Subject: CNC plasma cutting table for plate shops

Hello,

We equip small and medium steel fabricators and want a CNC plasma cutting table for them, about 30 a year. It should be a mid-priced machine. These shops cut thin plate with plasma and heavy plate with oxy-fuel, so both torches must be ready on the same table.

They buy standard sheets of 1,500 x 2,500 mm. Either torch must reach all of such a sheet. The table must bear 1,100 kg spread over it. Plate comes by crane over one long side, where nothing fixed beside the sheet may stand higher than 900 mm. We need 20 m/min rapid travel, and parts true to 0.5 mm over a metre. Cut parts tip up, so a raised torch must clear a 15 mm plate by 150 mm, and a collision must not break the torch.

Everything that moves has to stay within 4.6 x 3.4 m of floor, leaving out the operator's standing room. The floors are out of level by up to 10 mm. Without plate the machine should weigh less than 2 tonnes. It works one shift a day among sparks and conductive dust. Slag should come out by crane, without shovelling.

On site there is a 230 V, 16 A supply, of which the machine may draw 2 kW, and compressed air at 6 bar. The fume extraction ends in a 250 mm spiral duct and draws about 2,500 m³/h. The 105 A plasma source has its own supply and stands apart, as do the oxygen and fuel gas bottles. Both torches have 35 mm barrels, and each holder must carry another 2 kg of accessories.

The operator must be able to stop the machine from either long side. A stop has to cut the arc and the gas at once.

Please let us have a proposal.

Kind regards

---

**What moves, and over what**

Three demands shape the layout: a 1,500 x 2,500 sheet under either torch, plate craned in from one side, and under 2 t. I put the torches 210 apart on one bridge and give each 1,800 of cross travel. They then share 1,800 − 210 = 1,590. Long travel is 3,000: 2,645 over the tank and 355 in front of it, where consumables are changed.

A cantilever on one runway would leave the loading side open. But its guide rollers stand only 410 apart, and 0.05 mm of play there becomes 0.24 mm at a torch 2 m out. That is half the accuracy I am allowed. So the bridge runs on two rails, 2,220 apart.

Rails on the tank would save posts, but the tank takes the heat and the knocks. Both runways get their own posts. The right rail top lies at 810, 50 above the slats, and plate comes in over it. The left one lies at 1,025 and carries a deep truck directly under the beam. On the right an open A-frame makes up the height.

The controls could stand in a floor cabinet, but then five motor cables would flex along the whole table. I put the switchgear inside the left truck and the console on top, so those cables stay on the bridge.

**Tank and fume**

A water bed catches fume cheaply, but 150 mm of water in this tank weighs 1.83 x 3.30 x 0.15 = 0.9 t, and the 2 t limit is gone. I use downdraft. Spread over the full 6 m², 2,500 m³/h gives only 0.12 m/s. Three zones with a damper each bring that to 0.69 / 2.0 = 0.35 m/s where the torch is cutting. Each damper is a channel inside the duct. A 100 mm air cylinder slides it, which is enough to cover ports 90 wide. A folded roof throws slag off the duct into six loose bins. Grates and bins lift out by crane.

The sheet rests on 4 x 100 slats in slotted carriers of 6 x 100. A full-size sheet puts 44 % of its 10,800 N on one zone, or 4,750 N. I allow 40 % of that on an inner carrier: 1,900 N over 1.04 m gives 247 N m. Below a slot 50 mm of height remains, with a modulus of 2,500 mm³, so the stress is 99 MPa in S235. Tank walls are 4 mm. At 6 mm, walls and bulkheads would add about 155 kg.

**Bridge and runways**

The beam is 160 x 160 x 6 hollow section. Bending doesn't settle it: 400 N of carriages in the middle bend it by 0.03 mm. Its face has to hold two size 20 profile rails 110 apart, and cables run inside it. The rail seats are milled after welding and straightening, since a welded tube isn't straight enough for profile rails.

I estimate the bridge with carriages and torches at about 310 kg, some 230 kg of it on the left truck when the carriages are there. The left runway is 90 x 90 x 6 with a 100 x 10 strip welded on, about 3.85 million mm⁴ together. Between posts 1,670 apart it sags by 2,260 x 1,670³ / (48 x 210,000 x 3,850,000) = 0.27 mm. For plasma the arc voltage height control takes that up, and an oxy-fuel flame tolerates it.

Four cam followers guide the left truck on its 20 mm rail. The right truck floats sideways, because two welded runways never lie quite parallel. Hooks under the seat strips stop either truck from tipping.

**Drives that stay in mesh**

With one motor on the left, the right end would lag. With the carriages at that end, about 114 kg at 2.5 m/s² is 285 N, which over 2.2 m puts 1,500 N on each pair of rollers. So each truck has its own servo and home switch, and the control squares the bridge on the two.

All three rack drives share one layout: servo, 10:1 right-angle gearbox, and a 20-tooth module 2 pinion. At 20 m/min the pinion turns at 159 rpm and the motor at 1,590, of its 3,000.

| Drive | Needs at 2.5 m/s² | Has at the rack |
|---|---|---|
| X left, 750 W | 230 kg: 575 N | 1,070 N |
| X right, 400 W | 114 kg: 285 N | 570 N |
| Y, 400 W | 41 kg: 103 N | 570 N |

Friction and chain drag come on top. Y is oversized, but it saves a third drive size.

A rigidly set pinion would bind or rattle along 3 m of rack. Each gearbox stands on a pivot plate, with the pivot on the rack's pitch line so that driving force doesn't swing it. On the left, a 3.2 wire spring gives 55 N/mm x 9 mm = 494 N, and a lever of 135 to 60 makes that 1,110 N at the mesh. Peak force parts the teeth with 2,675 x tan 20° = 974 N, so they stay in until the rack strays by 0.5 mm, as each millimetre costs 278 N. The hardest planned stop, 1,380 N, parts them with only 502 N. The right spring is longer when free, because it pushes its floating truck away, by an estimated 1.1 mm.

**Torch lifts**

Ram, torch and accessories come to about 8 kg, or 78 N. A 100 W servo on a 12 x 5 ball screw gives 300 N. The screw would run back when power fails, so the motor has a brake: 0.32 N m against 78 x 0.005 / 2π = 0.06. Two angular contact bearings in a gusseted head take the thrust.

The torch clamp sits on four balls and is held by magnets. I estimate that it tips off at 8 N m, 38 N at the tip, and one of two switches then stops the machine. A shear pin would cost a repair after every tipped part.

**Cables, gas and stopping**

Two opposed chains run along each travel. Mains and torch lead use the rear X chain, signals and gas the front one. Dividers part the torch lead and the gas hoses from the cables beside them. The gas console is vented high and low and shares no enclosure with switchgear. Conductive dust would kill the amplifiers, so their bay has a partition, sealed entries and a filter fan.

There is a stop button on the console and one at the beam's far end. Both ride on the bridge, and the far one faces inward, so a hand has to reach round its box. Each long side therefore has a fixed button too. It faces away from the table on a stand 890 high, outside the bridge's path: on the left behind the console's travel, on the right halfway along. A low rubber strip to cover each stand's cable on the floor comes with the machine; the model doesn't show it. Any of the four buttons drops the supply of the arc and gas relays at once. The drives brake and lose torque 0.5 s later.

**Making and building thirty a year**

That number pays for no moulds or dies. Frames are laser-cut plate and sawn hollow section, welded. Precision sits in a few milled or turned pieces and in bought rails, racks, screws and gearboxes. The beam pads are faced after welding. With the bridge squared and all four wheels bearing, beam and pads are reamed together and dowelled.

Order: tank; floor plates and levelled runways; rails and racks; trucks; beam; carriages and lifters; console; stop stands; chains, cables and hoses. Hatches in both trucks' inner walls open on the drives.

**Check against the brief**

- Sheet under either torch: met, 1,590 x 2,645 shared. The rear 660 of the tank only carries plate.
- 1,100 kg: met, 99 MPa, or about 120 with the grate's own weight, against a yield of 235.
- Loading side: met, under the 900 allowed: 815 over the home switch's flag beside the rail and 890 over the fixed stop button's box.
- 20 m/min: met, at 1,590 of the motors' 3,000 rpm.
- Clearance over 15 mm plate: met, 957 − 775 = 182 against 150.
- 0.5 mm over a metre: to be tested.
- Floor space: met, about 4.1 x 3.0 m. A guard on the cross chain is missed: at full right travel the chain stands some 215 past the beam's end, which people must know about. Before release, a closed hood with contact edges that trip the stop circuit must cover it, still inside the 3.4 m. How the chain runs into the hood without trapping a finger, and how far the edges must give while the bridge stops, has to be worked out. The model has no hood yet.
- Under 2 t: met on paper. My first estimate is 1.6 t, and adding up the pieces gives about 1.8 t; to be weighed.
- Uneven floor: met for the runways, whose studs give 10 down and 20 up. The tank follows the floor. Arc voltage control follows the plate for plasma, but the flame torch has no height sensing, so for long flame cuts the tank must be shimmed level.
- 2 kW: met. All axes at rated force and full speed give about 0.8 kW, and the 24 V supply adds 0.15.
- Extraction: the 250 duct fits; fume capture is to be tested.
- Slag by crane: missed. The bins lift out once the grates are off, but slag that falls past them, through gaps of about 40 at each end and 10 to 16 along the sides, stays on the tank's floor. The grates' ledges are upturned angles, and slag also stays in the pocket 25 wide behind each. Before release, loose sloping strips must close the gaps round the bins, and the ledges must let slag through. How the strips come out past the ledges, and how far a ledge can be cut open under its load, has to be worked out. The model has neither yet.
- 35 mm barrels and 2 kg more: met. The clamps are bored 35, the lift has 300 N for 78, and 2 kg would tip a clamp only from about 0.4 m off its axis.
- Collision: to be tested.
- Arc and gas cut by a stop: met in the circuit, whose instant contacts open the arc start and shut all three gas valves. How long the source and the gas left in the hoses burn on is to be tested.
- Stop from both sides: met, by a fixed button on each long side besides the two on the bridge.
- One shift a day among sparks and dust: not shown. The switchgear is sealed off, but the cross rails and racks lie open; their life has to be tested.
- 6 bar of air: met for the dampers, whose cylinders pull 410 N against about 100 N of weight.
- Mid price: not costed; bought parts and shop hours have to be priced before release.

Limit switches trip 15 before the buffers, while the normal ramp needs 0.333² / (2 x 2.5) = 22 mm from full speed. So the amplifiers' quick stop is set to 6 m/s² and needs 0.333² / (2 x 6) = 9 mm. That takes 230 x 6 = 1,380 N of the left drive's peak of 2,675, and 114 x 6 = 684 N of the right one's 1,425. The hooks hold the trucks down.

One weak spot remains. The other 6 mm pass in 17 ms at full speed. If switch and relay take longer than that to respond, an overrun still ends in the rubber; this is to be tested. If it does, the switches must sit further from the buffers.

design.py (build123d, millimetres) builds the pieces and their assembly, and ends with product, the parts list, where each made piece names the folder of its shop programs. Its other words: bodies: what moves as one, the first standing still; joins: how the copies of a body hold; joints: a tree, each at 0 in the pose drawn; flexible: thin and springy; stops: copies that meet at the end of a range; couples: gears, screws, belts and cables; springs: their two ends; cables: drawn only; order: each copy with the way it comes from, and how far; show: about six seconds of the product at work; stands: false if it is held, hung or bolted down; mounted: what a wall, door or bench holds; prop: only held or worked on; carries: the load of its use; yearly: how many are made in a year; spec: the ratings, loads, sizes and flows of such a product; drives: what moves each axis; tools: tool points with their payload; tolerances: datums, sizes and fits that matter, by piece. Part 1 of 5:

FILE: design.py
"""CNC plasma cutting table: a semi-portal bridge with a plasma and a flame station, on two runways beside a downdraft tank."""
import math
from collections import defaultdict
from contextlib import contextmanager

from build123d import *


# Travel of the axes from the pose as drawn: X along the tank, Y along the beam, Z the torch lift
X_TRAVEL, Y_TRAVEL, Z_TRAVEL = (-1100, 1900), (-840, 960), (-195, 5)  # between the limit switches
OVERRUN, LIFT_OVERRUN = 15, 5  # from a switch to its buffer
X_RANGE, Y_RANGE, Z_RANGE = ((a - d, b + d) for (a, b), d in ((X_TRAVEL, OVERRUN), (Y_TRAVEL, OVERRUN), (Z_TRAVEL, LIFT_OVERRUN)))
RAPID, LIFT_SPEED, RACK_FORCE = 333, 83, {750: 1070, 400: 570}  # mm a second; N at the rack, by the motor's watts

# Metric fasteners
PITCH = {3: 0.5, 4: 0.7, 5: 0.8, 6: 1, 8: 1.25, 10: 1.5, 12: 1.75, 16: 2}
CLEAR = {3: 3.4, 4: 4.5, 5: 5.5, 6: 6.6, 8: 9, 10: 11, 12: 13.5, 16: 18}
CAP_HEAD = {3: (5.5, 2.5), 4: (7, 3), 5: (8.5, 4), 6: (10, 5), 8: (13, 6), 12: (18, 10)}  # ISO 4762: head, key
BUTTON_HEAD = {4: (7.6, 2.2, 2.5), 5: (9.5, 2.75, 3)}  # ISO 7380: head, height, key
LEAD_IN = 0.5
NUT_M16, LOCK_WASHER, LUG_END = (16, 24, 14.8), (11, 0.7, 6.4), (18, 0, 5.2)
GROMMET = (2, 2.5, 0.7, 1.5)  # wall, flange, barb, their thickness

# Tank
TANK_W, TANK_H, TANK_T, FLOOR_T = 1840, 745, 4, 2
ZONES, ZONE_PITCH = 3, 1100  # extraction zones
TANK_L, INNER_W, ZONE_L = ZONES * ZONE_PITCH + TANK_T, TANK_W - 2 * TANK_T, ZONE_PITCH - TANK_T
ZONE_Y = [TANK_T + ZONE_L / 2 + k * ZONE_PITCH for k in range(ZONES)]
SIDE_L = TANK_L / 2 - TANK_T  # two sheets a side, for the laser's table
RIM = (40, 50, 3)
KNOB_AT, BOSS_D, BOSS_L = (-805, 570), 30, 16
SLAT_TOP, SLAT_H, SLAT_T, SLATS, SLAT_PITCH, SLOT_DEPTH, SLOT_PLAY = 760, 100, 4, 15, 73, 50, 1
LEDGE_X, CARRIER_PITCH, CARRIER_H, CARRIER_T = 530, 470, 100, 6
CARRIER_Z = SLAT_TOP - SLAT_H + SLOT_DEPTH - CARRIER_H
LEDGE_L, LEDGE_H, LEDGE_REACH, LEDGE_T, LEDGE_SLOT, BULKHEAD_H = CARRIER_PITCH + 70, 60, 30, 5, 35, 660
DUCT_W, DUCT_H, DUCT_T, OUTLET_D, OUTLET_L, OUTLET_Z = 400, 350, 2, 250, 100, 210
ROOF_W, ROOF_SLOPE, DROP_PLAY = 500, 30, 3
PORT, PORT_Y, PORT_Z = (90, 110), (-350, -150, 50), 265
DAMPER_L, DAMPER_H, DAMPER_Y, DAMPER_STROKE, LUG_T, CYLINDER_Z, CYLINDER_Y = 640, 338, -200, 100, 5, 45, 290
LUG_INSET, AIR_X, AIR_Z, VALVES_AT = 5, (135, 155, 175), 70, (300, 250)
SPARK_HOOD, SPARK_HOOD_T, HOOD_SEAT, SPARK_HOOD_SCREWS = (100, 380, 34), 1.5, (80, 40, 40), (40, 30)  # seat: width, flange, height over the cylinder
BIN, BIN_RIM, BIN_T, BIN_X = (600, 1010, 160), 20, 2, 580  # a bin lifts out between the ledges
HANDLE, HANDLE_DROP = (48.3, 3.2), 30  # EN 10255 DN 40
PIPE, GRATE_BAR_AT, GRATE_BAR_L = (26.9, 2.3), (4.5 * SLAT_PITCH, 28), 2 * LEDGE_X + CARRIER_PITCH + 20  # EN 10255 DN 20
TANK_STUD_AT, WORK_STUD_AT = (200, 280), (-700, 150)
WORK, WORK_AT = (460, 440, 10), ((-320, 1430), (-670, 770))  # plates that lie on the slats

# Runways: posts, beams, seat strips, rails and racks
LEFT_X, RIGHT_X, POST_Y = -1115, 1145, (-260, 1410, 3080)
RUNWAY, POST = (90, 90, 6), (90, 90, 5)
LEFT_SPAN, RIGHT_SPAN = (-305, 3395), (-350, 3170)
LEFT_TOP, RIGHT_TOP = 990, 775
STRIP_X, STRIP_T, RAIL_W, RAIL_H = (-65, 35), 10, 20, 25
LEFT_RAIL, RIGHT_RAIL, LEFT_RACK, RIGHT_RACK = 20, -20, -58, -48  # rail middles and pitch lines, from the beam's middle
RAIL_SCREW_START, RAIL_SCREW_PITCH, RAIL_HOLE = -160, 285, 10  # ISO 273 coarse, to line the rail up
FLOOR_PLATE_T, FOOT_T, FOOT_Z, FLOOR_PLATE_L, FOOT_L, STUD_Y, ANCHOR_Y, STUD_L = 20, 20, 45, 300, 220, 82, 128, 100
RIGHT_FOOT, LEFT_FOOT = (180, 140, 45), (360, 280, 115)  # floor plate's width, foot's width, studs from the middle
POST_Z, POST_HEAD = FOOT_Z + FOOT_T, (104, 110, 8)
RUNG_L, RUNG_Z, SILL, UPRIGHT, SHELF_Z, SHELF_T = 100, (425, 676), (90, 140, 5), (50, 90, 5), 721, 8
LADDER_W = RUNWAY[0] + RUNG_L + UPRIGHT[0]
LADDER_X = LEFT_X + RUNWAY[0] / 2 - LADDER_W / 2
GUARD_W, GUARD_H, GUARD_T, GUARD_SCREW = 170, 173, 5, (-20, 80)
TRAY_X, TRAY_H, TRAY_T, TRAY_SCREW = -1280, 110, 1.5, 25
TRAY_L, REAR_TRAY_L, TRAY_Z = POST_Y[1] - POST_Y[0] + RUNWAY[1] / 2, 1900, SHELF_Z + SHELF_T
FEED_Y, FEED_BOX, GAS_INLET, FEED_TOP, FEED_EARS = 1590, (100, 240, 120), (80, 60, 40), RUNG_Z[0] - 15, 60  # fixed ends of the X chains
FEED_X, FEED_BOX_Y = LEFT_X - (RUNWAY[0] + RUNG_L) / 2, POST_Y[1] + (RUNWAY[1] + FEED_BOX[2]) / 2
RUNWAY_STUD_Y = 50

# Rack and pinion, module 2
MODULE, PINION_TEETH, PRESSURE_ANGLE, BACKLASH = 2, 20, 20, 0.1
PINION_R, TOOTH_PITCH = MODULE * PINION_TEETH / 2, math.pi * MODULE
PINION_W, PINION_L, PINION_HUB, SHAFT_D, KEY_W, KEY_L, KEYWAY_TO, SET_SCREW_Z = 18, 30, 30, 16, 5, 28, 10.3, 23
RACK, LONG_RACK_TEETH, CROSS_RACK_TEETH, RACK_SCREW_PITCH, RACK_SCREW_BACK = 20, 510, 330, 250, 10

# Sprung drive, the same on both trucks and the carriage: x along the rack, y toward it, z = 0 under the plate that carries it
SWING_T, SWING_X, SWING_HALF, PIVOT_AT, GUIDE_AT, SWING_PLAY, PIVOT_D = 7.9, (-75, 90), 32, (-60, 20), (50, 20), 1.5, 8
SWING_FOLLOW = 3  # the slot's room toward the rack: the floating side truck gives way under its spring
SPRING_X, SPRING_Y, SPRING_D, SPRING_COILS, SPRING_FREE, TONGUE = 75, (-22, 10), 18, 6, 41, (6, 8)
SPRING_WIRE = {750: 3.2, 400: 2.8}  # 1110 and 600 N at the mesh, where the motors' peak force parts it with 970 and 520 N
SIDE_SPRING_FREE = 44  # longer, so that the side drive keeps that force once the portal has given way
SPRING_WINDOW = (SPRING_Y[0] - 4, SPRING_Y[1] + 6)  # in the carrying plate, with room for the spring to follow
ABUTMENT_SCREWS = [(SPRING_X + s * 18, SPRING_Y[0] - 6) for s in (-1, 1)]
GEARBOX, GEARBOX_PILOT, GEARBOX_PCD, GEARBOX_SHAFT, GEARBOX_AXIS, GEARBOX_RATIO = 60, 40, 52, 35, 55, 10
PINION_GUARD, PINION_GUARD_Y, PINION_GUARD_SCREWS = (88, 63, 25), (-38, 16), [(-38, 10), (38, 10)]  # width, bore, height
DRIVE_RISE = GEARBOX_SHAFT + 1  # from the rack's seat to the carrying plate
SERVO = {750: (80, 70, 90, 19, 35, 135, 6), 400: (60, 50, 70, 14, 30, 115, 5), 100: (40, 30, 46, 8, 25, 120, 4)}  # flange, spigot, bolt circle, shaft, its length, body, screw
SERVO_FLANGE_T, SERVO_PLUG, SHOULDER_L, RACK_SINK = 7, (30, 20, 24), 8, 7
KEY_AT = (SHAFT_D / 2 - 3, 0, KEY_L / 2 + 2 - GEARBOX_SHAFT)

# Trucks: x from the middle of the rail, y from the middle of the beam
BEAM_Y, SOLE_T = 1115, 8
WHEEL_D, WHEEL_W, WHEEL_LIP, WHEEL_LIP_D, WHEEL_BEARING, CIRCLIP = 100, 24, 2.5, 27, (15, 32, 9), (33.7, 1.2, 1.3)  # 6002, DIN 472
AXLE_HEAD, AXLE_THREAD_L, SPACER_L, AXLE_BLOCK, AXLE_SCREW_Y = (20, 4), 18, 5.5, (20, 50, 50), 17
AXLE_RELIEF, AXLE_SLOT, SPACER_BORE = (9.4, 4), (2.5, 2), 15.5
AXLE_BLOCK_X = WHEEL_W / 2 - WHEEL_LIP - 2 * WHEEL_BEARING[2] - SPACER_L - AXLE_BLOCK[0] / 2
AXLE_L, AXLE_Z = 2 * WHEEL_BEARING[2] + SPACER_L + AXLE_BLOCK[0] - 4, RAIL_H + WHEEL_D / 2 - DRIVE_RISE - SOLE_T
HOOK_STEM, HOOK_D, HOOK_T, HOOK_GAP, HOOK_SINK = 20, 44, 5, 0.5, (14, 9.5)  # the hooks catch before a scraper touches the rail
HOOK_L = DRIVE_RISE + STRIP_T + HOOK_GAP + HOOK_T
ROLLER_D, ROLLER_W, ROLLER_COLLAR, ROLLER_PLATE, ROLLER_Y = 26, 12, 13, (74, 86, 10), (-195, 215)  # KRE 26
ROLLER_X, ROLLER_SCREWS, ROLLER_STUD, SPANNER_WAY = (RAIL_W + ROLLER_D) / 2, (46, 66), 23, (110, 36)
SCRAPER, SCRAPER_SCREW_X, SCRAPER_SCREW_Z, SCRAPER_LAP, SCRAPER_GAP = (36, 50, 3), 8, 35, 4, 0.4
SIDE_FLOAT = 2.5  # room for the side truck to float across its rail
MAIN_X, MAIN_Y, MAIN_Z, MAIN_T, DECK_T = (-315, 45), (-525, 285), (1003, 1235), 6, 8
MAIN_WHEELS, MAIN_HOOKS, MAIN_PINION_Y = (-280, 125), (-280, 235), -155
PILLAR = 20
PILLAR_X, PILLAR_Y = ((a + MAIN_T + PILLAR / 2, b - MAIN_T - PILLAR / 2) for a, b in (MAIN_X, MAIN_Y))
PILLAR_AT = [(x, y) for x in PILLAR_X for y in PILLAR_Y] + [(PILLAR_X[1], y) for y in MAIN_WHEELS]
STRIKER, STRIKER_L, STRIKER_X, STRIKER_Y = (40, 80, 4), 130, -90, (-5, -145)  # x from the runway's middle; y on the main and the side truck
DRIVER, DRIVER_Y = (66, 30, 16), (-40, 205)
HATCH, HATCH_Z, HATCH_SCREWS, HATCH_LAP, HATCH_T, GASKET_T = (740, 164), 1122, (190, 186), 21, 3, 2  # an amplifier slides straight out
FAN, EXHAUST, FAN_AT, EXHAUST_AT, AIR_WAY = (110, 110, 50), (110, 110, 20), -135, 235, 90  # along the hatch
DRIVE_WINDOWS, DRIVE_WINDOW_H, DRIVE_HATCH, DRIVE_HATCH_Y, DRIVE_HATCH_SCREWS = ((-250, 100), (150, 240)), 150, (530, 190), -5, (255, 170)
PLUG_WINDOW, PLUG_HATCH_W = (-478, -392), 130
PARTITION_X, PARTITION_T, PARTITION_WAY = -147, 3, (-455, 1138)
SENSOR_ARM, SENSOR_ARM_Y, SENSOR_ARM_Z, SENSOR_ARM_SCREWS, HOME_Z = (20, 50), -320, (790, 1205), (1150, 1190), 830
HOME_HOLE, HOME_X, FLAG, SIDE_FLAG_X = (-355, 1100), -1000, (10, 120, 30), -38  # both home switches meet their flags at HOME_X
SIDE_X, SIDE_HALF, SIDE_H, SIDE_T, SIDE_LEDGE, END_BLOCK_T, END_SCREW_X = (-90, 20), 285, 106, 4, 20, 20, (-72, -22)
SIDE_WHEELS, SIDE_HOOKS, SIDE_PINION_Y, SIDE_HOME, SIDE_CABLE = (-212, 115), (-235, 120), 15, (SIDE_FLAG_X, -252), (-10, -146)
SIDE_WINDOW, SIDE_HATCH = (480, 80), (516, 97)
SIDE_HATCH_SCREWS = [(-249, 12), (249, 12), (-249, 88), (-83, 88), (83, 88), (249, 88)]
LEG, LEG_X, LEG_TOP_Y, LEG_ANGLE = (40, 70, 3), -10, 42, 22
UNIT_X, AMPLIFIER_Y = -245, (-455, -375, -295, -215, -135)  # switchgear in the main truck
AMPLIFIER, SUPPLY, RELAY, CONTACTOR, FILTER = (110, 48, 140), (97, 159, 30), (100, 45, 110), (80, 45, 90), (50, 90, 45)
SUPPLY_AT, RELAY_AT, CONTACTOR_AT, FILTER_AT, EAR = (-257, 5), (-257, 140), (-257, 217), (-177, 218), 7
EAR_T, SOLE_STUDS = 3, ((-212, 107), (-173, -93))  # earth: from the chain, to the console
SOLE_ENTRIES, LEAD_TUBE, LEAD_HOLE = ((-175, 3), (-177, 130)), (42.4, 2), 32  # signals, mains; the torch lead has a steel tube of its own

# Bridge beam
BEAM, BEAM_X, PAD_T, PAD_W, CAP_T = (160, 160, 6), (-1400, 1232), 15, 170, 6
PAD_PLATE_T = 20  # before a pad is faced on its welded truck
BEAM_Z = MAIN_Z[1] + PAD_T + BEAM[1] / 2
BEAM_FRONT, BEAM_TOP = BEAM_Y - BEAM[0] / 2, BEAM_Z + BEAM[1] / 2
MAIN_BOLTS, SIDE_BOLTS, BOLT_Y, PAD_EDGE = (-1370, -1110), (1075, 1190), 55, 22
CABLE_HOLE, RISER, LEAD_RISER, OUTLETS = 50, (-1270, -30), (-1264, 52), ((80, 38), (140, 26))  # outlets: flame station, plasma station
HOSE_D, HOSE_PITCH, CLIP, CLIP_SCREW = 10, 12, (14, 15), 26
SOLE_CLIPS, BEAM_CLIPS = [(-285, y) for y in (-360, -160, 20)], (-1150, -890, -630, -370, -110)
GUIDE_X, GUIDE_Z, SEAT, SEAT_SHOULDER = (-1075, 1165), 55, (10, 30), 3
SEAT_L = 1140  # two lengths to a rail, as the beam is moved along once on the mill
RACK_SEAT, RACK_SEAT_BACK = (20, 10), 2  # its middle lies behind the screws
GUIDES = {20: (20, 17.5, 14.6, 6, 9.5, 8.5), 15: (15, 15, 11, 4.5, 7.5, 5.3)}  # profile rails: width, height, waist, hole, counterbore, its depth
BLOCKS = {20: (30, 4.6, 44, 77.5, 50.5, 36, 32, 5, 6), 15: (28, 4.3, 34, 61.4, 39.4, 26, 26, 4, 5)}  # height, gap, width, length, steel, holes along, across, thread, depth
GUIDE_PITCH = 60
STOP, BUFFER, BUFFER_AT, X_STOP_Z = (12, 60, 75), (40, 30, 8), (-9, 46), (948, 720)  # angle: wall, length, legs; buffer: across, high, stud
STOP_SCREWS, STOP_SWITCH = [(14, -16), (14, 16), (54, -16), (54, 0)], (BUFFER[1] + OVERRUN, 19)
SENSING, LIMIT_LEADS = 3, [(-15, FEED_BOX_Y + d) for d in (-20, 20)]
STOP_BOX, STOP_BOX_AT, STOP_BOX_BUTTON_Z = (62, 62, 110), (1180, -46), 70
STOP_STANDS, STAND_TOP = ((-1640, 2880, 90), (1560, 1660, -90)), 780  # fixed stop buttons: x, y and turn; the height that their boxes stand on
STAND_FOOT, STAND_POST, STAND_HEAD = (150, 8), (50, 50, 3), (70, 100, 8)
TROUGH_L, TROUGH_H, TROUGH_T, TROUGH_X, TROUGH_SCREWS, CHAIN_Y = 1140, 55, 1.5, 80, (180, 620, 1060), 30
Y_CHAIN, Y_CHAIN_AT = (1500, 160, 40, 80), 35  # straight length, bend radius, link height, width
X_CHAIN, X_CHAIN_AT = (1800, 125, 40, 80), 1400
CHAIN_PLAY, LINK_PITCH, LINK_T, CROSS_BAR_IN = 1.2, 75, 6, 8
X_DIVIDER, Y_DIVIDER = -6, -1.3  # they part gas hoses and torch lead from the cables
CHAIN_END, CHAIN_END_SCREWS, X_CHAIN_ENDS, Y_CHAIN_ENDS, BRACKET_END = (67.6, 30, 3), 44, 220, 260, 20  # the fixed ends' distances

# Stations: x from the middle of the station, y from the carriage's face
STATION_X = (-130, 80)
CARRIAGE_W, CARRIAGE_Z, CARRIAGE_T, BLOCK_X = 170, (1245, 1545), 12, 42
CARRIAGE_Y = BEAM_FRONT - SEAT[0] - BLOCKS[20][0] - CARRIAGE_T
SHELF_BACK, DRIVE_SHELF_X, DRIVE_SHELF_T, DRIVE_SHELF_SCREW = 45, (-85, 105), 12, 75
LINK_BAR, LINK_X, LINK_Z, LINK_SLOT = (105, 20, 6), 74, BEAM_Z - GUIDE_Z, 16
LIFTER_W, LIFTER_D, LIFTER_Z, BASE_T, LIFTER_SCREWS = 90, 104, (1330, 1800), 12, [(x, z) for x in (-36, 36) for z in (1345, 1525)]
LIFT_RAIL_Z, LIFT_BLOCK_Z, BUMPER, BUMPER_GRIP, BUMPER_X = (1335, 1795), (1575, 1740), (13, 10, 8), 0.3, -15
BRACKET_SCREWS, BRACKET, JUNCTION, JUNCTION_AT = [(x, 1695) for x in (-22, 22)], (70, 55, 5), (24, 70, 20), (-26, 1615)
OHMIC, OHMIC_Z = (30, 50, 22), 1765
GUSSET, GUSSET_X, GUSSET_BACK_SCREWS, GUSSET_TOP_SCREWS = (80, 110, 10), 39.5, (15, 95), (45, 75)
RAM_W, RAM_T, RAM_Z = 60, 25, (1165, 1785)
LIMIT_X, LIMIT_Z, NOTCH = 24, RAM_Z[1] + Z_TRAVEL[0], 20  # the ram uncovers its switch at either end of the travel, by its top or by its notch
NOTCH_Z = LIMIT_Z - Z_TRAVEL[1] - NOTCH / 2
RAM_Y = -BASE_T - BLOCKS[15][0]
SCREW_Y, SCREW_D, LEAD, NUT_Z, NUT, NUT_PCD = -84, 12, 5, 1770, (24, 30, 40, 10, 30), 32  # nut: body, its length, flange, its thickness, flats
NUT_BLOCK_D, NUT_BLOCK_SCREW = 37, 23
HEAD, HEAD_LIP, HEAD_LIP_D, END_T, END_SCREWS_X = (93, 113, 23), 5, 21, 12, (-26, 12)
WIPER, WIPER_SCREWS = (88, 34, 3), 77
THRUST_BEARING, FOOT_BEARING = (10, 26, 8), (8, 22, 7)  # 7000 and 608
LANTERN_D, LANTERN_H, LANTERN_PCD, LANTERN_SPIGOT, LANTERN_LIP, COUPLING, COUPLING_Z = 58, 58, 46, 2.5, (22, 4), (25, 30), 15
LANTERN_GAP = 0.5  # under its flange, so that its screws press the bearings' outer rings together
LANTERN_SINK, CLAMP_SINK, CARRIAGE_SINK, RAM_SINK, NUT_BLOCK_SINK, ARM_SINK = 17, 20, 5.2, 9.3, 6, 7  # counterbores
COVER_T, COVER_D, COVER_H, COVER_SCREW_Z = 1.5, LIFTER_D + 0.5, LIFTER_Z[1] - LIFTER_Z[0] + END_T - 1, (1375, 1565, 1755)
HOOD, HOOD_H, HOOD_SCREW_Y, HOOD_CAP_T = (100, 120, 3), 227, (-30, -90), 8
TORCH_Y, TORCH_D, TIP_Z, HOLDER_W, ARM_T, ARM_HOLE, ARM_SCREWS = -238, 35, 952, 76, 20, 48, 40
CLAMP_H, CLAMP_SLIT, CLAMP_SCREW, MAGNET, BALL_D, BALL_SEAT, HOLDER_GAP, MAGNET_GAP = 30, 3, (-27, 20), (20, 10), 6, 4.5, 0.5, 0.1
CLAMP_R, SWITCH_L, SEAT_BUSH = 4, 50, (8, 8, BALL_SEAT)
CRASH_AT, CRASH_SWITCH = [(30, -8), (-30, 8)], (8, 42)
PLASMA_L, FLAME_L, TAIL_L, TAIL_PITCH = 380, 465, 130, 28
HOSE_ARM_D, HOSE_ARM, HOSE_ARM_AT, HOSE_ARM_THREAD = 16, (92, 35, 180), (-30, -25), (-18, 27)  # rise, bend radius, reach
EYE = (40, 8, 50)  # inside, wire, height of its middle

# Console on the main truck: x from its right side, z from the deck
CONSOLE_W, CONSOLE_D, TOWER_W, TOWER_H, DESK_H, CONSOLE_T, CONSOLE_BASE_T = 440, 250, 200, 640, 150, 2, 6
GAUGE_X, REGULATOR_X, GAUGE_Z, VALVE_X, VALVE_Z = -135, -62, (270, 425, 580), [-385 + 58 * k for k in range(6)], 100
REGULATOR, MANIFOLD, CONTACT_BLOCK = (130, 56, 55), (330, 40, 50), (30, 40, 45)
CORNER_BAR, CONTROL_BAR_Z = 12, 5
CONSOLE_BARS = [(-8, 12), (-8, 320), (-8, 628), (-192, 628), (-432, 138), (-432, 12)]
CONSOLE_SCREWS = [(x, y) for x in (-340, -40) for y in (110, 215)]
GAS_WAY, HOSE_WAY = (-405, 45), (-236, 50, 115)  # hoses in, beside the truck; hoses out: x, width, height. Both let heavy gas drain
CONTROL, CONTROL_X, PANEL_T = (284, 475, 150), -342, 3
CONTROL_STAYS, CONSOLE_VENTS = [(80, 580), (120, 580)], [(-100, z + d) for z in (30, 580) for d in (0, 14, 28)]  # the vents let leaking gas out
CONTROL_SCREWS, CONTROL_WAY = [(x, y) for x in (-400, -240) for y in (40, 110)], (-290, 90)
CONDUIT, CONDUIT_L, CONDUIT_HOLE, CONDUIT_GRIP, SOLENOID_WAY, CONTROL_STUD = (50, 2), 170, 54, 1.5, (-350, 100), (110, -215)
DISPLAY, DISPLAY_Z, CNC, CNC_Z, CNC_SCREWS = (140, 42), 187, (250, 226, 55), 105, (230, 206)
KEY_PITCH, KEY_FIELDS = 24, [(0, 138, 10, 1), (-80, 60, 3, 4), (0, 60, 2, 1), (80, 60, 3, 4)]  # x, z, columns, rows
BUTTON_AT = [(100 - 44 * k, z) for z, count in ((-82, 5), (-125, 4), (-178, 3)) for k in range(count)]
STOP_BUTTON_AT, NECK_L = (-95, -160), 12
BOARD, BOARD_HOLES, BOARD_Z, STANDOFF_L = (120, 80, 1.6), (110, 70), -90, 10
BOARD_SOCKETS = ((-44, 20), (44, -22), (44, 19), (-28, 32))  # CNC, gas solenoids, plasma source, safety relay

UP, DOWN, LEFT, RIGHT, FRONT, BACK = (0, 0, 1), (0, 0, -1), (-1, 0, 0), (1, 0, 0), (0, -1, 0), (0, 1, 0)


# ---------------------------------------------------------------- patterns and features

def row(count, pitch):
    return [(k - (count - 1) / 2) * pitch for k in range(count)]


def corners(w, h, x=0, y=0):
    return [(x + a, y + b) for a in row(2, w) for b in row(2, h)]


def ring(d, count=4, start=45, x=0, y=0):
    angles = [math.radians(start + 360 * k / count) for k in range(count)]
    return [(x + d / 2 * math.cos(a), y + d / 2 * math.sin(a)) for a in angles]


def span(ends):
    return ends[1] - ends[0]


def middle(ends):
    return (ends[0] + ends[1]) / 2


def about(size, centre=0):
    return centre - size / 2, centre + size / 2


def at_z(points, z):
    return [(x, y, z) for x, y in points]


def slab(xs, ys, zs, r=0, mode=Mode.ADD):
    """A rectangle with corners of radius r, extruded along z."""
    with BuildSketch(Plane.XY.offset(zs[0]), mode=Mode.PRIVATE) as outline:
        with Locations((middle(xs), middle(ys))):
            RectangleRounded(span(xs), span(ys), r) if r else Rectangle(span(xs), span(ys))
    extrude(outline.sketch, span(zs), mode=mode)


def profile(points, length, plane=Plane.XY, mode=Mode.ADD):
    """A polygon of (x, y) or (x, y, corner radius), extruded from the plane."""
    with BuildSketch(plane, mode=Mode.PRIVATE) as outline:
        with BuildLine():
            Polyline([p[:2] for p in points], close=True)
        make_face()
        for x, y, r in (p for p in points if len(p) == 3):
            fillet(outline.vertices().sort_by_distance((x, y, 0))[0], r)
    extrude(outline.sketch, length, dir=plane.z_dir, mode=mode)


def windows(w, h, r, points, depth, plane=Plane.XY):
    with BuildSketch(plane, mode=Mode.PRIVATE) as cuts:
        with Locations(*points):
            RectangleRounded(w, h, r) if r else Rectangle(w, h)
    extrude(cuts.sketch, depth, mode=Mode.SUBTRACT)


def rods(d, points, way, length, mode=Mode.ADD):
    with Locations(*[Plane(p, z_dir=way) for p in points]):
        Cylinder(d / 2, length, align=(Align.CENTER, Align.CENTER, Align.MIN), mode=mode)


def drill(d, points, way, depth):
    rods(d, points, way, depth, Mode.SUBTRACT)


def pierce(d, points, t):
    """Holes through a plate that lies on z = 0."""
    drill(d, at_z(points, 0), UP, t)


def tap_blind(m, points, way, depth):
    """A blind thread, drilled three pitches deeper."""
    drill(m, points, way, depth)
    drill(round(m - PITCH[m], 1), points, way, depth + 3 * PITCH[m])


def lead_in(d, at, z):
    """The chamfer at the mouth of a bore that opens upward."""
    with Locations((*at, z)):
        Cone(d / 2, d / 2 + LEAD_IN, LEAD_IN, align=(Align.CENTER, Align.CENTER, Align.MAX), mode=Mode.SUBTRACT)


def turned(points, mode=Mode.ADD):
    """A half section of (radius, z) or (radius, z, corner radius), revolved about z."""
    with BuildSketch(Plane.XZ, mode=Mode.PRIVATE) as half:
        with BuildLine():
            Polyline([p[:2] for p in points], close=True)
        make_face()
        for x, z, r in (p for p in points if len(p) == 3):
            fillet(half.vertices().sort_by_distance((x, z, 0))[0], r)
    revolve(half.sketch, Axis.Z, mode=mode)


def hexagon(flats, zs, mode=Mode.ADD):
    profile(ring(flats / math.cos(math.pi / 6), 6, 0), span(zs), Plane.XY.offset(zs[0]), mode)


def box_tube(section, length, plane=Plane.XY):
    """Hollow section to EN 10219, outside corners twice the wall."""
    w, h, wall = section
    with BuildSketch(plane, mode=Mode.PRIVATE) as tube:
        RectangleRounded(w, h, 2 * wall)
        RectangleRounded(w - 2 * wall, h - 2 * wall, wall, mode=Mode.SUBTRACT)
    extrude(tube.sketch, length)


def round_tube(section, length):
    d, wall = section
    with BuildPart() as tube:
        rods(d, [(0, 0, 0)], UP, length)
        pierce(d - 2 * wall, [(0, 0)], length)
    return tube.part


def folded(points, t, length, plane=Plane.XY, r=None):
    """Sheet that lies left of the line through the points, bent with the inside radius r."""
    r = r or t
    line = [Vector(*p) for p in points]
    ways = [(b - a).normalized() for a, b in zip(line, line[1:])]
    normals = [Vector(-w.Y, w.X) for w in ways]
    near, far = [points[0]], [tuple(line[0] + normals[0] * t)[:2]]
    for k, corner in enumerate(line[1:-1]):
        other = corner + (normals[k] + normals[k + 1]) * (t / (1 + normals[k].dot(normals[k + 1])))
        turns_left = ways[k].cross(ways[k + 1]).Z > 0
        near.append((corner.X, corner.Y, r + t if turns_left else r))
        far.append((other.X, other.Y, r if turns_left else r + t))
    profile(near + [points[-1], tuple(line[-1] + normals[-1] * t)[:2]] + far[::-1], length, plane)


def channel(w, h, t, length, plane, r=None):
    folded([(-w / 2, h), (-w / 2, 0), (w / 2, 0), (w / 2, h)], t, length, plane, r)


def pan(w, l, h, t):
    """Four sides folded up from a floor on z = 0."""
    for across, along, plane in ((w, l, Plane.XZ), (l, w, Plane.YZ)):
        channel(across, h, t, along - 4 * t, plane.offset(2 * t - along / 2))


def rack_ends(pinion_at, near, teeth):
    """Where a rack begins and ends, so that a tooth gap faces the pinion."""
    first = pinion_at - round((pinion_at - near) / TOOTH_PITCH) * TOOTH_PITCH
    return first, first + teeth * TOOTH_PITCH


def rack_screws(ends):
    return [middle(ends) + d for d in row(int(span(ends) // RACK_SCREW_PITCH) + 1, RACK_SCREW_PITCH)]


def rail_screws(ends):
    return list(range(RAIL_SCREW_START, ends[1] - 50, RAIL_SCREW_PITCH))


def guide_screws(ends):
    return [middle(ends) + d for d in row((span(ends) - 14) // GUIDE_PITCH + 1, GUIDE_PITCH)]


LEFT_RACK_Y, RIGHT_RACK_Y = rack_ends(BEAM_Y + MAIN_PINION_Y, -240, LONG_RACK_TEETH), rack_ends(BEAM_Y + SIDE_PINION_Y, -100, LONG_RACK_TEETH)
CROSS_RACK_X, BEAM_PITCH_Y = rack_ends(STATION_X[0], -1020, CROSS_RACK_TEETH), CARRIAGE_Y + CARRIAGE_T + SHELF_BACK + PINION_R
LEFT_STOPS, RIGHT_STOPS = ([Plane((x - RUNWAY[0] / 2, BEAM_Y + y + end + s * (STRIKER[1] / 2 + BUFFER[1]), z), (0, -s, 0), LEFT) for s, end in zip((-1, 1), X_RANGE)]
                           for x, y, z in zip((LEFT_X, RIGHT_X), STRIKER_Y, X_STOP_Z))
Y_STOPS = [Plane((x + end + s * (CARRIAGE_W / 2 + BUFFER[1]), BEAM_FRONT, BEAM_Z), (-s, 0, 0), FRONT) for s, x, end in zip((-1, 1), STATION_X, Y_RANGE)]
X_SWITCH_OUT, Y_SWITCH_OUT = -STRIKER_X - (RUNWAY[0] + STRIKER[0]) / 2 - SENSING, SEAT[0] + BLOCKS[20][0] - SENSING
STOP_BOX_SCREWS = [(STOP_BOX_AT[0] + d, STOP_BOX_AT[1]) for d in row(2, STOP_BOX[1] + 2 * EAR)]
TROUGH_SCREW_X = [TROUGH_X + s * d for s in (-1, 1) for d in TROUGH_SCREWS]
MAIN_RAIL_X, SIDE_RAIL_X = LEFT_X + LEFT_RAIL, RIGHT_X + RIGHT_RAIL
MAIN_SOLE_Z, SIDE_SOLE_Z = LEFT_TOP + STRIP_T + DRIVE_RISE, RIGHT_TOP + STRIP_T + DRIVE_RISE
MAIN_DRIVE = Pos(LEFT_RACK - LEFT_RAIL - PINION_R, MAIN_PINION_Y) * Rot(0, 0, -90)
SIDE_DRIVE = Pos(RIGHT_RACK - RIGHT_RAIL - PINION_R, SIDE_PINION_Y) * Rot(0, 0, -90)
MAIN_HOOK_X, SIDE_HOOK_X = (STRIP_X[0] - rail - HOOK_STEM / 2 - 2 for rail in (LEFT_RAIL, RIGHT_RAIL))
END_SCREWS = [(x, y) for x in END_SCREW_X for y in row(2, 2 * SIDE_HALF - END_BLOCK_T)]
SWITCHGEAR = [("Servo amplifier", AMPLIFIER, (UNIT_X, y)) for y in AMPLIFIER_Y] + [
    ("Power supply", SUPPLY, SUPPLY_AT), ("Safety relay", RELAY, RELAY_AT), ("Contactor", CONTACTOR, CONTACTOR_AT), ("Mains filter", FILTER, FILTER_AT)]
SWITCHGEAR_SCREWS = [(x, y + d) for _, size, (x, y) in SWITCHGEAR for d in row(2, size[1] + 2 * EAR)]
HATCH_HOLES = [(y, z) for y in row(5, HATCH_SCREWS[0]) for z in row(2, HATCH_SCREWS[1])]
DRIVE_HATCH_HOLES = [(y, z) for y in row(3, DRIVE_HATCH_SCREWS[0]) for z in row(2, DRIVE_HATCH_SCREWS[1])]
PLUG_HATCH_HOLES = corners(PLUG_HATCH_W - 20, DRIVE_HATCH_SCREWS[1])
DECK_RISER, DECK_LEAD = ((x - MAIN_RAIL_X, y) for x, y in (RISER, LEAD_RISER))
DECK_CONDUIT = (MAIN_X[1] + CONTROL_WAY[0], MAIN_Y[0] + CONTROL_WAY[1])
BAY_H = MAIN_Z[1] - DECK_T - MAIN_SOLE_Z - SOLE_T
LEG_H = MAIN_Z[1] - SIDE_SOLE_Z - SOLE_T - SIDE_H
CONTROL_BARS = corners(CONTROL[0] - 2 * CONSOLE_T - CORNER_BAR, CONTROL[1] - 2 * CONSOLE_T - CORNER_BAR)
CARRIAGE_SCREWS = [p for x, z in corners(2 * BLOCK_X, 2 * GUIDE_Z) for p in corners(*BLOCKS[20][5:7], x, z)]
RAM_SCREWS = [p for z in LIFT_BLOCK_Z for p in corners(*BLOCKS[15][5:7], 0, z)]
HEAD_SCREWS = [(x, -BASE_T / 2) for x in END_SCREWS_X] + [(x, -y) for x in row(2, 2 * GUSSET_X) for y in GUSSET_TOP_SCREWS]
BUMPER_Z = [z + end + s * (BLOCKS[15][3] + BUMPER[0]) / 2 for s, z, end in zip((-1, 1), LIFT_BLOCK_Z, Z_RANGE)]
BALL_SINK = round(math.sqrt(BALL_D**2 - BALL_SEAT**2) / 2 - HOLDER_GAP, 2)  # the balls' centres under the arm's face
THREAD_L = span(LIFTER_Z) + HEAD_LIP + LEAD_IN
MAGNET_AT, BALL_AT = corners(51, 51), [(-31, -8), (-8, 31), (31, 8), (8, -31)]
BRACKET_Z = BEAM_TOP + TROUGH_T + 2 * Y_CHAIN[1] - 0.2
X_CHAIN_Z, Y_CHAIN_Z = TRAY_Z + TRAY_T + X_CHAIN[2] / 2, BEAM_TOP + TROUGH_T + Y_CHAIN[2] / 2  # middles of the lower runs
REGULATOR_PORTS, MANIFOLD_PORTS = row(2, REGULATOR_X - GAUGE_X), row(len(VALVE_X), VALVE_X[1] - VALVE_X[0])
TRAY_W, TRAY_SCREW_Y = X_CHAIN[3] + 2 * (CHAIN_PLAY + TRAY_T), (TRAY_SCREW, POST_Y[2] - POST_Y[1] - TRAY_SCREW)
CHAIN_END_HOLES = row(2, CHAIN_END_SCREWS)
CROSS_DRIVE_Z = BEAM_TOP + RACK_SEAT[1] + DRIVE_RISE


# ---------------------------------------------------------------- tank

def make_tank_floor():
    with BuildPart() as floor:
        slab(about(INNER_W), about(ZONE_L), (0, FLOOR_T))
    return floor.part


def make_tank_front():
    with BuildPart() as wall:
        slab(about(TANK_W), (0, TANK_H), (0, TANK_T))
        pierce(CLEAR[10], [KNOB_AT], TANK_T)
    return wall.part


def make_tank_back():
    with BuildPart() as wall:
        slab(about(TANK_W), (0, TANK_H), (0, TANK_T))
        pierce(OUTLET_D - 2 * DUCT_T, [(0, OUTLET_Z)], TANK_T)
        pierce(14, [(x, AIR_Z) for x in AIR_X], TANK_T)
        pierce(4, [(VALVES_AT[0], VALVES_AT[1] + d) for d in row(2, CONTACTOR[1] + 2 * EAR)], TANK_T)
        pierce(CLEAR[6], [WORK_STUD_AT], TANK_T)
    return wall.part


def make_tank_side():
    with BuildPart() as wall:
        slab((0, SIDE_L), (0, TANK_H), (0, TANK_T))
    return wall.part


def make_tank_earthed_side():
    with BuildPart() as wall:
        add(make_tank_side())
        pierce(CLEAR[6], [TANK_STUD_AT], TANK_T)
    return wall.part


def make_bulkhead():
    with BuildPart() as wall:
        slab(about(INNER_W), (0, BULKHEAD_H), (0, TANK_T))
        windows(DUCT_W - 20, DUCT_H - 30, 20, [(0, DUCT_H / 2 + 5)], TANK_T)
    return wall.part


def rim_bar(inside):
    """Rim tube along x, mitred at both ends, its inner face on y = 0."""
    w, half = RIM[0], inside / 2
    with BuildPart() as bar:
        box_tube(RIM, inside + 2 * w, Plane((-half - w, -w / 2, 0), BACK, RIGHT))
        profile([(-half, 0), (-half - w, -w), (half + w, -w), (half, 0)], 2 * RIM[1], Plane.XY.offset(-RIM[1]), Mode.INTERSECT)
    return bar.part


def make_end_rim():
    return rim_bar(TANK_W)


def make_side_rim():
    return rim_bar(TANK_L)


def make_ledge():  # an angle: its foot is welded to the wall, and its slotted leg stands well in under the carriers' ends
    foot = LEDGE_SLOT - LEDGE_H
    with BuildPart() as ledge:
        folded([(LEDGE_SLOT, LEDGE_REACH), (foot, LEDGE_REACH), (foot, 0)], LEDGE_T, LEDGE_L, Plane.YZ.offset(-LEDGE_L / 2))
        windows(CARRIER_T + SLOT_PLAY, 2 * LEDGE_SLOT, 0, [(x, LEDGE_SLOT) for x in row(2, CARRIER_PITCH)], LEDGE_REACH)
    return ledge.part


def make_slat_carrier():  # its slots lie off centre by half their play: carriers that face opposite ways pinch the slats
    with BuildPart() as carrier:
        slab(about(ZONE_L - DROP_PLAY), (0, CARRIER_H), (0, CARRIER_T))
        windows(SLAT_T + SLOT_PLAY, 2 * SLOT_DEPTH, 0, [(y + SLOT_PLAY / 2, CARRIER_H) for y in row(SLATS, SLAT_PITCH)], CARRIER_T)
        pierce(PIPE[0] + 0.1, [(y, GRATE_BAR_AT[1]) for y in row(2, 2 * GRATE_BAR_AT[0])], CARRIER_T)
    return carrier.part


def make_grate_bar():  # two tie a zone's carriers to a grate, which a crane lifts out with its slats
    return round_tube(PIPE, GRATE_BAR_L)


def make_slat():
    with BuildPart() as slat:
        slab(about(INNER_W - 6), about(SLAT_T), (0, SLAT_H))
    return slat.part


def make_duct_wall():
    with BuildPart() as wall:
        slab(about(ZONE_L), (0, DUCT_H), (0, DUCT_T))
        windows(*PORT, 10, [(y, PORT_Z) for y in PORT_Y], DUCT_T)
    return wall.part


def make_deflector():  # the duct's peaked roof; it lifts out, for the damper and its cylinder
    slope = math.tan(math.radians(ROOF_SLOPE))
    peak = (DUCT_W / 2 + DUCT_T) * slope
    eaves = peak - ROOF_W / 2 * slope
    with BuildPart() as roof:
        folded([(-ROOF_W / 2, eaves), (0, peak), (ROOF_W / 2, eaves)], DUCT_T, ZONE_L - DROP_PLAY, Plane.XZ.offset((DROP_PLAY - ZONE_L) / 2))
    return roof.part


def make_damper():  # slides inside the duct and shuts its ports
    with BuildPart() as damper:
        channel(DUCT_W - DROP_PLAY, DAMPER_H, DUCT_T, DAMPER_L, Plane.XZ.offset(-DAMPER_L / 2))
        windows(*PORT, 10, [(y - DAMPER_Y, PORT_Z) for y in PORT_Y], DUCT_W, Plane.YZ.offset(-DUCT_W / 2))
    return damper.part


def make_damper_lug():
    with BuildPart() as lug:
        profile([(-30, DUCT_T - CYLINDER_Z), (30, DUCT_T - CYLINDER_Z), (18, 18, 8), (-18, 18, 8)], LUG_T)
        pierce(CLEAR[10], [(0, 0)], LUG_T)
    return lug.part


def make_cylinder_bracket():
    w, flange, h = HOOD_SEAT
    with BuildPart() as bracket:
        folded([(0, -CYLINDER_Z), (0, h), (-flange, h)], LUG_T, w, Plane.YZ.offset(-w / 2))
        drill(31, [(0, 0, 0)], FRONT, LUG_T)
        drill(5, [(x, -SPARK_HOOD_SCREWS[1], h) for x in row(2, SPARK_HOOD_SCREWS[0])], DOWN, LUG_T)
    return bracket.part


def make_spark_hood():  # roofs a cylinder, its rod and its sensor
    w, l, h = SPARK_HOOD
    with BuildPart() as hood:
        channel(w, h, SPARK_HOOD_T, l, Plane.XZ.offset(-l / 2))
        pierce(CLEAR[5], [(x, SPARK_HOOD_SCREWS[1]) for x in row(2, SPARK_HOOD_SCREWS[0])], SPARK_HOOD_T)
    return hood.part


def make_outlet_spigot():  # takes a 250 spiral duct
    return round_tube((OUTLET_D, DUCT_T), OUTLET_L)


def make_knob_boss():
    with BuildPart() as boss:
        rods(BOSS_D, [(0, 0, 0)], UP, BOSS_L)
        pierce(10, [(0, 0)], BOSS_L)
    return boss.part


def make_slag_bin():
    w, l, h = BIN
    side = [(w / 2, 0), (w / 2, h - BIN_T), (w / 2 + BIN_RIM, h - BIN_T)]
    with BuildPart() as tub:
        folded([(-x, z) for x, z in side[::-1]] + side, BIN_T, l, Plane.XZ.offset(-l / 2))
    return tub.part


def make_bin_end():
    with BuildPart() as end:
        slab(about(BIN[0]), (0, BIN[2]), (0, BIN_T), 2 * BIN_T)
    return end.part


def make_bin_handle():  # from end to end, for hands or a crane's sling
    return round_tube(HANDLE, BIN[1])


# ---------------------------------------------------------------- runways

def floor_plate(foot):
    with BuildPart() as plate:
        slab(about(foot[0]), about(FLOOR_PLATE_L), (0, FLOOR_PLATE_T), 5)
        pierce(16, corners(2 * foot[2], 2 * STUD_Y), FLOOR_PLATE_T)
        pierce(CLEAR[12], corners(2 * foot[2], 2 * ANCHOR_Y), FLOOR_PLATE_T)
    return plate.part


def foot_plate(foot):
    with BuildPart() as plate:
        slab(about(foot[1]), about(FOOT_L), (0, FOOT_T), 5)
        pierce(CLEAR[16], corners(2 * foot[2], 2 * STUD_Y), FOOT_T)
    return plate.part


def make_left_floor_plate():
    return floor_plate(LEFT_FOOT)


def make_right_floor_plate():
    return floor_plate(RIGHT_FOOT)


def make_left_foot():
    return foot_plate(LEFT_FOOT)


def make_right_foot():
    return foot_plate(RIGHT_FOOT)


def vented_tube(section, length):
    with BuildPart() as tube:
        box_tube(section, length)
        drill(4.5, [(0, section[1] / 2, 30)], FRONT, section[2])  # lets the air out in welding
    return tube.part


def make_right_post():
    return vented_tube(POST, RIGHT_TOP - RUNWAY[1] - POST_HEAD[2] - POST_Z)


def make_post_head():
    w, l, t = POST_HEAD
    with BuildPart() as plate:
        slab(about(w), about(l), (0, t), 5)
    return plate.part


def make_left_post():
    return vented_tube(POST, LEFT_TOP - RUNWAY[1] - POST_Z)


def make_outer_upright():
    return vented_tube(UPRIGHT, SHELF_Z - POST_Z)


def make_post_sill():
    return vented_tube(SILL, RUNG_L)


def make_post_rung():
    with BuildPart() as rung:
        box_tube(POST, RUNG_L)
        drill(5, [(POST[0] / 2, 0, RUNG_L / 2 + d) for d in row(2, FEED_EARS)], LEFT, POST[2])  # for the connector box or the gas inlet
    return rung.part


def make_tray_shelf():
    with BuildPart() as shelf:
        slab(about(GUARD_W, LEFT_X - (RUNWAY[0] + GUARD_W) / 2 - TRAY_X), about(RUNWAY[1]), (0, SHELF_T))
        pierce(5, corners(2 * TRAY_SCREW, 2 * TRAY_SCREW), SHELF_T)
    return shelf.part


def make_tray_guard():
    with BuildPart() as guard:
        folded([(GUARD_W, GUARD_H), (0, GUARD_H), (0, 0)], GUARD_T, RUNWAY[1], Plane.XZ.offset(-RUNWAY[1] / 2), 6)
        drill(8, [(0, *GUARD_SCREW)], RIGHT, GUARD_T)  # its screw lines the tray up
    return guard.part


def runway_beam(ends, rail_x):
    """Its top lies on z = 0; the rail's screws go in from below."""
    with BuildPart() as beam:
        box_tube(RUNWAY, span(ends), Plane((0, ends[1], -RUNWAY[1] / 2), RIGHT, FRONT))
        drill(RAIL_HOLE, [(rail_x, y, 0) for y in rail_screws(ends)], DOWN, RUNWAY[2])
        drill(17, [(rail_x, y, -RUNWAY[1]) for y in rail_screws(ends)], UP, RUNWAY[2])
    return beam.part


def stop_seats(stops, origin, wall, switches=True):  # threads for the stop blocks and holes for their switches
    for plane in stops:
        for d, points in [(6, STOP_SCREWS)] + [(14, [STOP_SWITCH])] * switches:
            drill(d, [plane.from_local_coords(p) - Vector(origin) for p in at_z(points, 0)], -plane.z_dir, wall)


def make_left_runway():
    with BuildPart() as beam:
        add(runway_beam(LEFT_SPAN, LEFT_RAIL))
        stop_seats(LEFT_STOPS, (LEFT_X, 0, LEFT_TOP), RUNWAY[2])
        drill(9, at_z(LIMIT_LEADS, -RUNWAY[1]), UP, RUNWAY[2])
        drill(6, [(0, RUNWAY_STUD_Y, -RUNWAY[1])], UP, RUNWAY[2])
    return beam.part


def make_right_runway():
    with BuildPart() as beam:
        add(runway_beam(RIGHT_SPAN, RIGHT_RAIL))
        stop_seats(RIGHT_STOPS, (RIGHT_X, 0, RIGHT_TOP), RUNWAY[2], switches=False)
        drill(6, [(0, RUNWAY_STUD_Y, -RUNWAY[1])], UP, RUNWAY[2])
    return beam.part


def make_runway_cap():
    with BuildPart() as cap:
        slab(about(RUNWAY[0]), about(RUNWAY[1]), (0, TANK_T), 2 * RUNWAY[2])
    return cap.part


def seat_strip(ends, rail_x, pitch_x, rack_y):
    with BuildPart() as strip:
        slab(STRIP_X, ends, (0, STRIP_T))
        pierce(RAIL_HOLE, [(rail_x, y) for y in rail_screws(ends)], STRIP_T)
        pierce(6, [(pitch_x + RACK_SCREW_BACK, y) for y in rack_screws(rack_y)], STRIP_T)
    return strip.part


def make_left_seat_strip():
    return seat_strip(LEFT_SPAN, LEFT_RAIL, LEFT_RACK, LEFT_RACK_Y)


def make_right_seat_strip():
    return seat_strip(RIGHT_SPAN, RIGHT_RAIL, RIGHT_RACK, RIGHT_RACK_Y)


def running_rail(ends):
    with BuildPart() as rail:
        slab(about(RAIL_W), ends, (0, RAIL_H))
        tap_blind(8, [(0, y, 0) for y in rail_screws(ends)], UP, 14)
    return rail.part


def make_left_rail():
    return running_rail(LEFT_SPAN)


def make_right_rail():
    return running_rail(RIGHT_SPAN)


def make_stop_block():
    """Stands on z = 0; its foot and its buffer point along +x from the upright's face."""
    t, w, leg = STOP
    with BuildPart() as stop:
        profile([(-t, 0), (leg - t, 0), (leg - t, t), (0, t), (0, leg), (-t, leg)], w, Plane.XZ.offset(-w / 2))
        pierce(CLEAR[6], STOP_SCREWS, t)
        pierce(12, [STOP_SWITCH], t)
        drill(BUFFER[2], [(0, *BUFFER_AT)], LEFT, t)
    return stop.part


def make_striker():  # under each truck; it meets the buffers
    with BuildPart() as tube:
        box_tube(STRIKER, STRIKER_L)
    return tube.part


def make_home_flag():  # stands 10 proud of all else that its switch passes
    t, l, h = FLAG
    with BuildPart() as flag:
        slab(about(t), (-l, 0), about(h))
    return flag.part


def make_stop_stand_foot():
    w, t = STAND_FOOT
    with BuildPart() as foot:
        slab(about(w), about(w), (0, t), 5)
        pierce(CLEAR[12], corners(w - 40, w - 40), t)
    return foot.part


def make_stop_stand_post():
    return vented_tube(STAND_POST, STAND_TOP - STAND_FOOT[1] - STAND_HEAD[2])


def make_stop_stand_head():
    w, l, t = STAND_HEAD
    with BuildPart() as head:
        slab(about(w), about(l), (0, t), 5)
        pierce(4, [(0, y) for y in row(2, STOP_BOX[1] + 2 * EAR)], t)
    return head.part


# ---------------------------------------------------------------- drives and running gear

def make_pinion():
    base = PINION_R * math.cos(math.radians(PRESSURE_ANGLE))
    root, tip = PINION_R - 1.25 * MODULE, PINION_R + MODULE

    def involute(r):
        a = math.acos(min(1, base / r))
        return math.tan(a) - a

    def flank(r, tooth, hand):
        a = 2 * math.pi * tooth / PINION_TEETH + hand * ((TOOTH_PITCH / 2 - BACKLASH) / (2 * PINION_R) + involute(PINION_R) - involute(r))
        return r * math.cos(a), r * math.sin(a)

    radii = [base + (tip - base) * k / 4 for k in range(5)]
    with BuildPart() as pinion:
        with BuildSketch():
            with BuildLine():
                for k in range(PINION_TEETH):
                    for hand in (-1, 1):
                        Line(flank(root, k, hand), flank(base, k, hand))
                        Spline([flank(r, k, hand) for r in radii])
                    RadiusArc(flank(tip, k, -1), flank(tip, k, 1), -tip)
                    RadiusArc(flank(root, k, 1), flank(root, k + 1, -1), -root)
            make_face()
        extrude(amount=PINION_W, dir=UP)
        rods(PINION_HUB, [(0, 0, PINION_W)], UP, PINION_L - PINION_W)
        turned([(0, 0), (SHAFT_D / 2, 0), (SHAFT_D / 2, PINION_L - 0.5), (SHAFT_D / 2 + 0.5, PINION_L), (0, PINION_L)], Mode.SUBTRACT)
        slab((0, KEYWAY_TO), about(KEY_W), (0, PINION_L), mode=Mode.SUBTRACT)  # DIN 6885
        drill(4, [(PINION_HUB / 2, 0, SET_SCREW_Z)], LEFT, PINION_HUB / 2 - KEYWAY_TO)
    return pinion.part

def make_pivot_plate():
    (x0, x1), half, seat, (w, l) = SWING_X, SWING_HALF, SPRING_Y[1], TONGUE
    with BuildPart() as plate:
        profile([(x0, half, 8), (x0, 0, 8), (-half, -half, 8), (half, -half, 8), (half + 8, seat - 5, 4), (SPRING_X - 14, seat - 5), (SPRING_X - 10, seat),
                 (SPRING_X - w / 2, seat), (SPRING_X - w / 2, seat - l), (SPRING_X + w / 2, seat - l), (SPRING_X + w / 2, seat), (x1, seat, 3), (x1, half, 8)], SWING_T)
        pierce(GEARBOX_PILOT, [(0, 0)], SWING_T)
        pierce(CLEAR[5], ring(GEARBOX_PCD), SWING_T)
        pierce(PIVOT_D, [PIVOT_AT], SWING_T)
        lead_in(GEARBOX_PILOT, (0, 0), SWING_T)
        pierce(4, PINION_GUARD_SCREWS, SWING_T)
        with BuildSketch():  # lets the pinion follow its rack, 0.8 back and 1.6 forward
            with Locations((GUIDE_AT[0], GUIDE_AT[1] + (SWING_PLAY - SWING_FOLLOW) / 2)):
                SlotOverall(PIVOT_D + SWING_PLAY + SWING_FOLLOW, PIVOT_D + 0.6, rotation=90)
        extrude(amount=SWING_T, mode=Mode.SUBTRACT)
    return plate.part


def make_pinion_guard():  # keeps fingers out of the mesh
    w, bore, h = PINION_GUARD
    with BuildPart() as guard:
        back, mouth = PINION_GUARD_Y
        profile([(-w / 2, back, 25), (w / 2, back, 25), (w / 2, mouth, 3), (-w / 2, mouth, 3)], h)
        pierce(bore, [(0, 0)], h)
        pierce(CLEAR[4], PINION_GUARD_SCREWS, h)
    return guard.part


def make_spring_abutment():
    (w, l), seat = TONGUE, SPRING_Y[0]
    with BuildPart() as plate:
        slab(about(50), (-12, 0), (0, SHOULDER_L), 3)
        slab(about(w), (0, l), (0, SHOULDER_L))
        pierce(CLEAR[5], [(x - SPRING_X, y - seat) for x, y in ABUTMENT_SCREWS], SHOULDER_L)
    return plate.part


def make_mesh_spring():
    return round_tube((SPRING_D, SPRING_WIRE[400]), span(SPRING_Y))


def make_side_mesh_spring():
    return round_tube((SPRING_D, SPRING_WIRE[400]), span(SPRING_Y))


def make_main_mesh_spring():
    return round_tube((SPRING_D, SPRING_WIRE[750]), span(SPRING_Y))


def drive_seat(place, t):
    """Openings and threads that a sprung drive needs in the plate that carries it."""
    def moved(points):
        return [tuple((place * Pos(*p)).position)[:2] for p in points]

    pierce(GEARBOX + 6, moved([(0, 0)]), t)
    pierce(6, moved([PIVOT_AT, GUIDE_AT]), t)
    pierce(5, moved(ABUTMENT_SCREWS), t)
    windows(SPRING_D + 2, span(SPRING_WINDOW), 4, [(SPRING_X, middle(SPRING_WINDOW))], t, Plane(place))


def wheel_seats(wheels, hook_x, hooks):
    windows(WHEEL_W + 4, 88, 4, [(0, y) for y in wheels], SOLE_T)
    pierce(CLEAR[6], [(AXLE_BLOCK_X, y + d) for y in wheels for d in row(2, 2 * AXLE_SCREW_Y)], SOLE_T)
    pierce(8, [(hook_x, y) for y in hooks], SOLE_T)


def make_wheel():
    r, bore, clip = WHEEL_D / 2, WHEEL_BEARING[1] / 2, WHEEL_LIP + 2 * WHEEL_BEARING[2]
    with BuildPart() as wheel:
        turned([(WHEEL_LIP_D / 2, 0), (r - 1, 0), (r, 1), (r, WHEEL_W - 1), (r - 1, WHEEL_W), (bore + 0.5, WHEEL_W), (bore, WHEEL_W - 0.5),
                (bore, WHEEL_LIP), (WHEEL_LIP_D / 2, WHEEL_LIP)])
        drill(CIRCLIP[0], [(0, 0, clip)], UP, CIRCLIP[2])
    return wheel.part


def make_axle():
    (head, head_t), (relief, relief_l), r = AXLE_HEAD, AXLE_RELIEF, WHEEL_BEARING[0] / 2
    end = AXLE_L + relief_l + AXLE_THREAD_L
    with BuildPart() as axle:
        turned([(0, -head_t), (head / 2, -head_t), (head / 2, 0), (r, 0), (r, AXLE_L - 0.5), (r - 0.5, AXLE_L), (relief / 2, AXLE_L), (relief / 2, AXLE_L + relief_l),
                (6, AXLE_L + relief_l), (6, end - 1.2), (4.8, end), (0, end)])
        slab(about(head + 2), about(AXLE_SLOT[0]), (-head_t, AXLE_SLOT[1] - head_t), mode=Mode.SUBTRACT)  # holds it while the lock nut goes on
    return axle.part


def make_axle_spacer():
    with BuildPart() as spacer:
        rods(AXLE_HEAD[0], [(0, 0, 0)], UP, SPACER_L)
        pierce(SPACER_BORE, [(0, 0)], SPACER_L)
    return spacer.part


def make_axle_block():
    t, w, h = AXLE_BLOCK
    with BuildPart() as block:
        profile([(-w / 2, -AXLE_Z), (w / 2, -AXLE_Z), (w / 2, h - AXLE_Z, 12), (-w / 2, h - AXLE_Z, 12)], t)
        pierce(WHEEL_BEARING[0], [(0, 0)], t)
        lead_in(WHEEL_BEARING[0], (0, 0), t)
        tap_blind(6, [(x, -AXLE_Z, t / 2) for x in row(2, 2 * AXLE_SCREW_Y)], BACK, 14)
    return block.part


def make_anti_lift_hook():
    with BuildPart() as hook:
        turned([(0, 0), (HOOK_D / 2, 0), (HOOK_D / 2, HOOK_T - 0.5), (HOOK_D / 2 - 0.5, HOOK_T), (HOOK_STEM / 2, HOOK_T),
                (HOOK_STEM / 2, HOOK_L - 0.5), (HOOK_STEM / 2 - 0.5, HOOK_L), (0, HOOK_L)])
        pierce(CLEAR[8], [(0, 0)], HOOK_L)
        pierce(HOOK_SINK[0], [(0, 0)], HOOK_SINK[1])  # the screw's head lies inside, and passes over the stops
    return hook.part


def make_roller_plate():
    w, l, t = ROLLER_PLATE
    with BuildPart() as plate:
        slab(about(w), about(l), (0, t), 6)
        pierce(ROLLER_COLLAR, [(x, 0) for x in row(2, 2 * ROLLER_X)], t)
        pierce(6, corners(*ROLLER_SCREWS), t)
    return plate.part
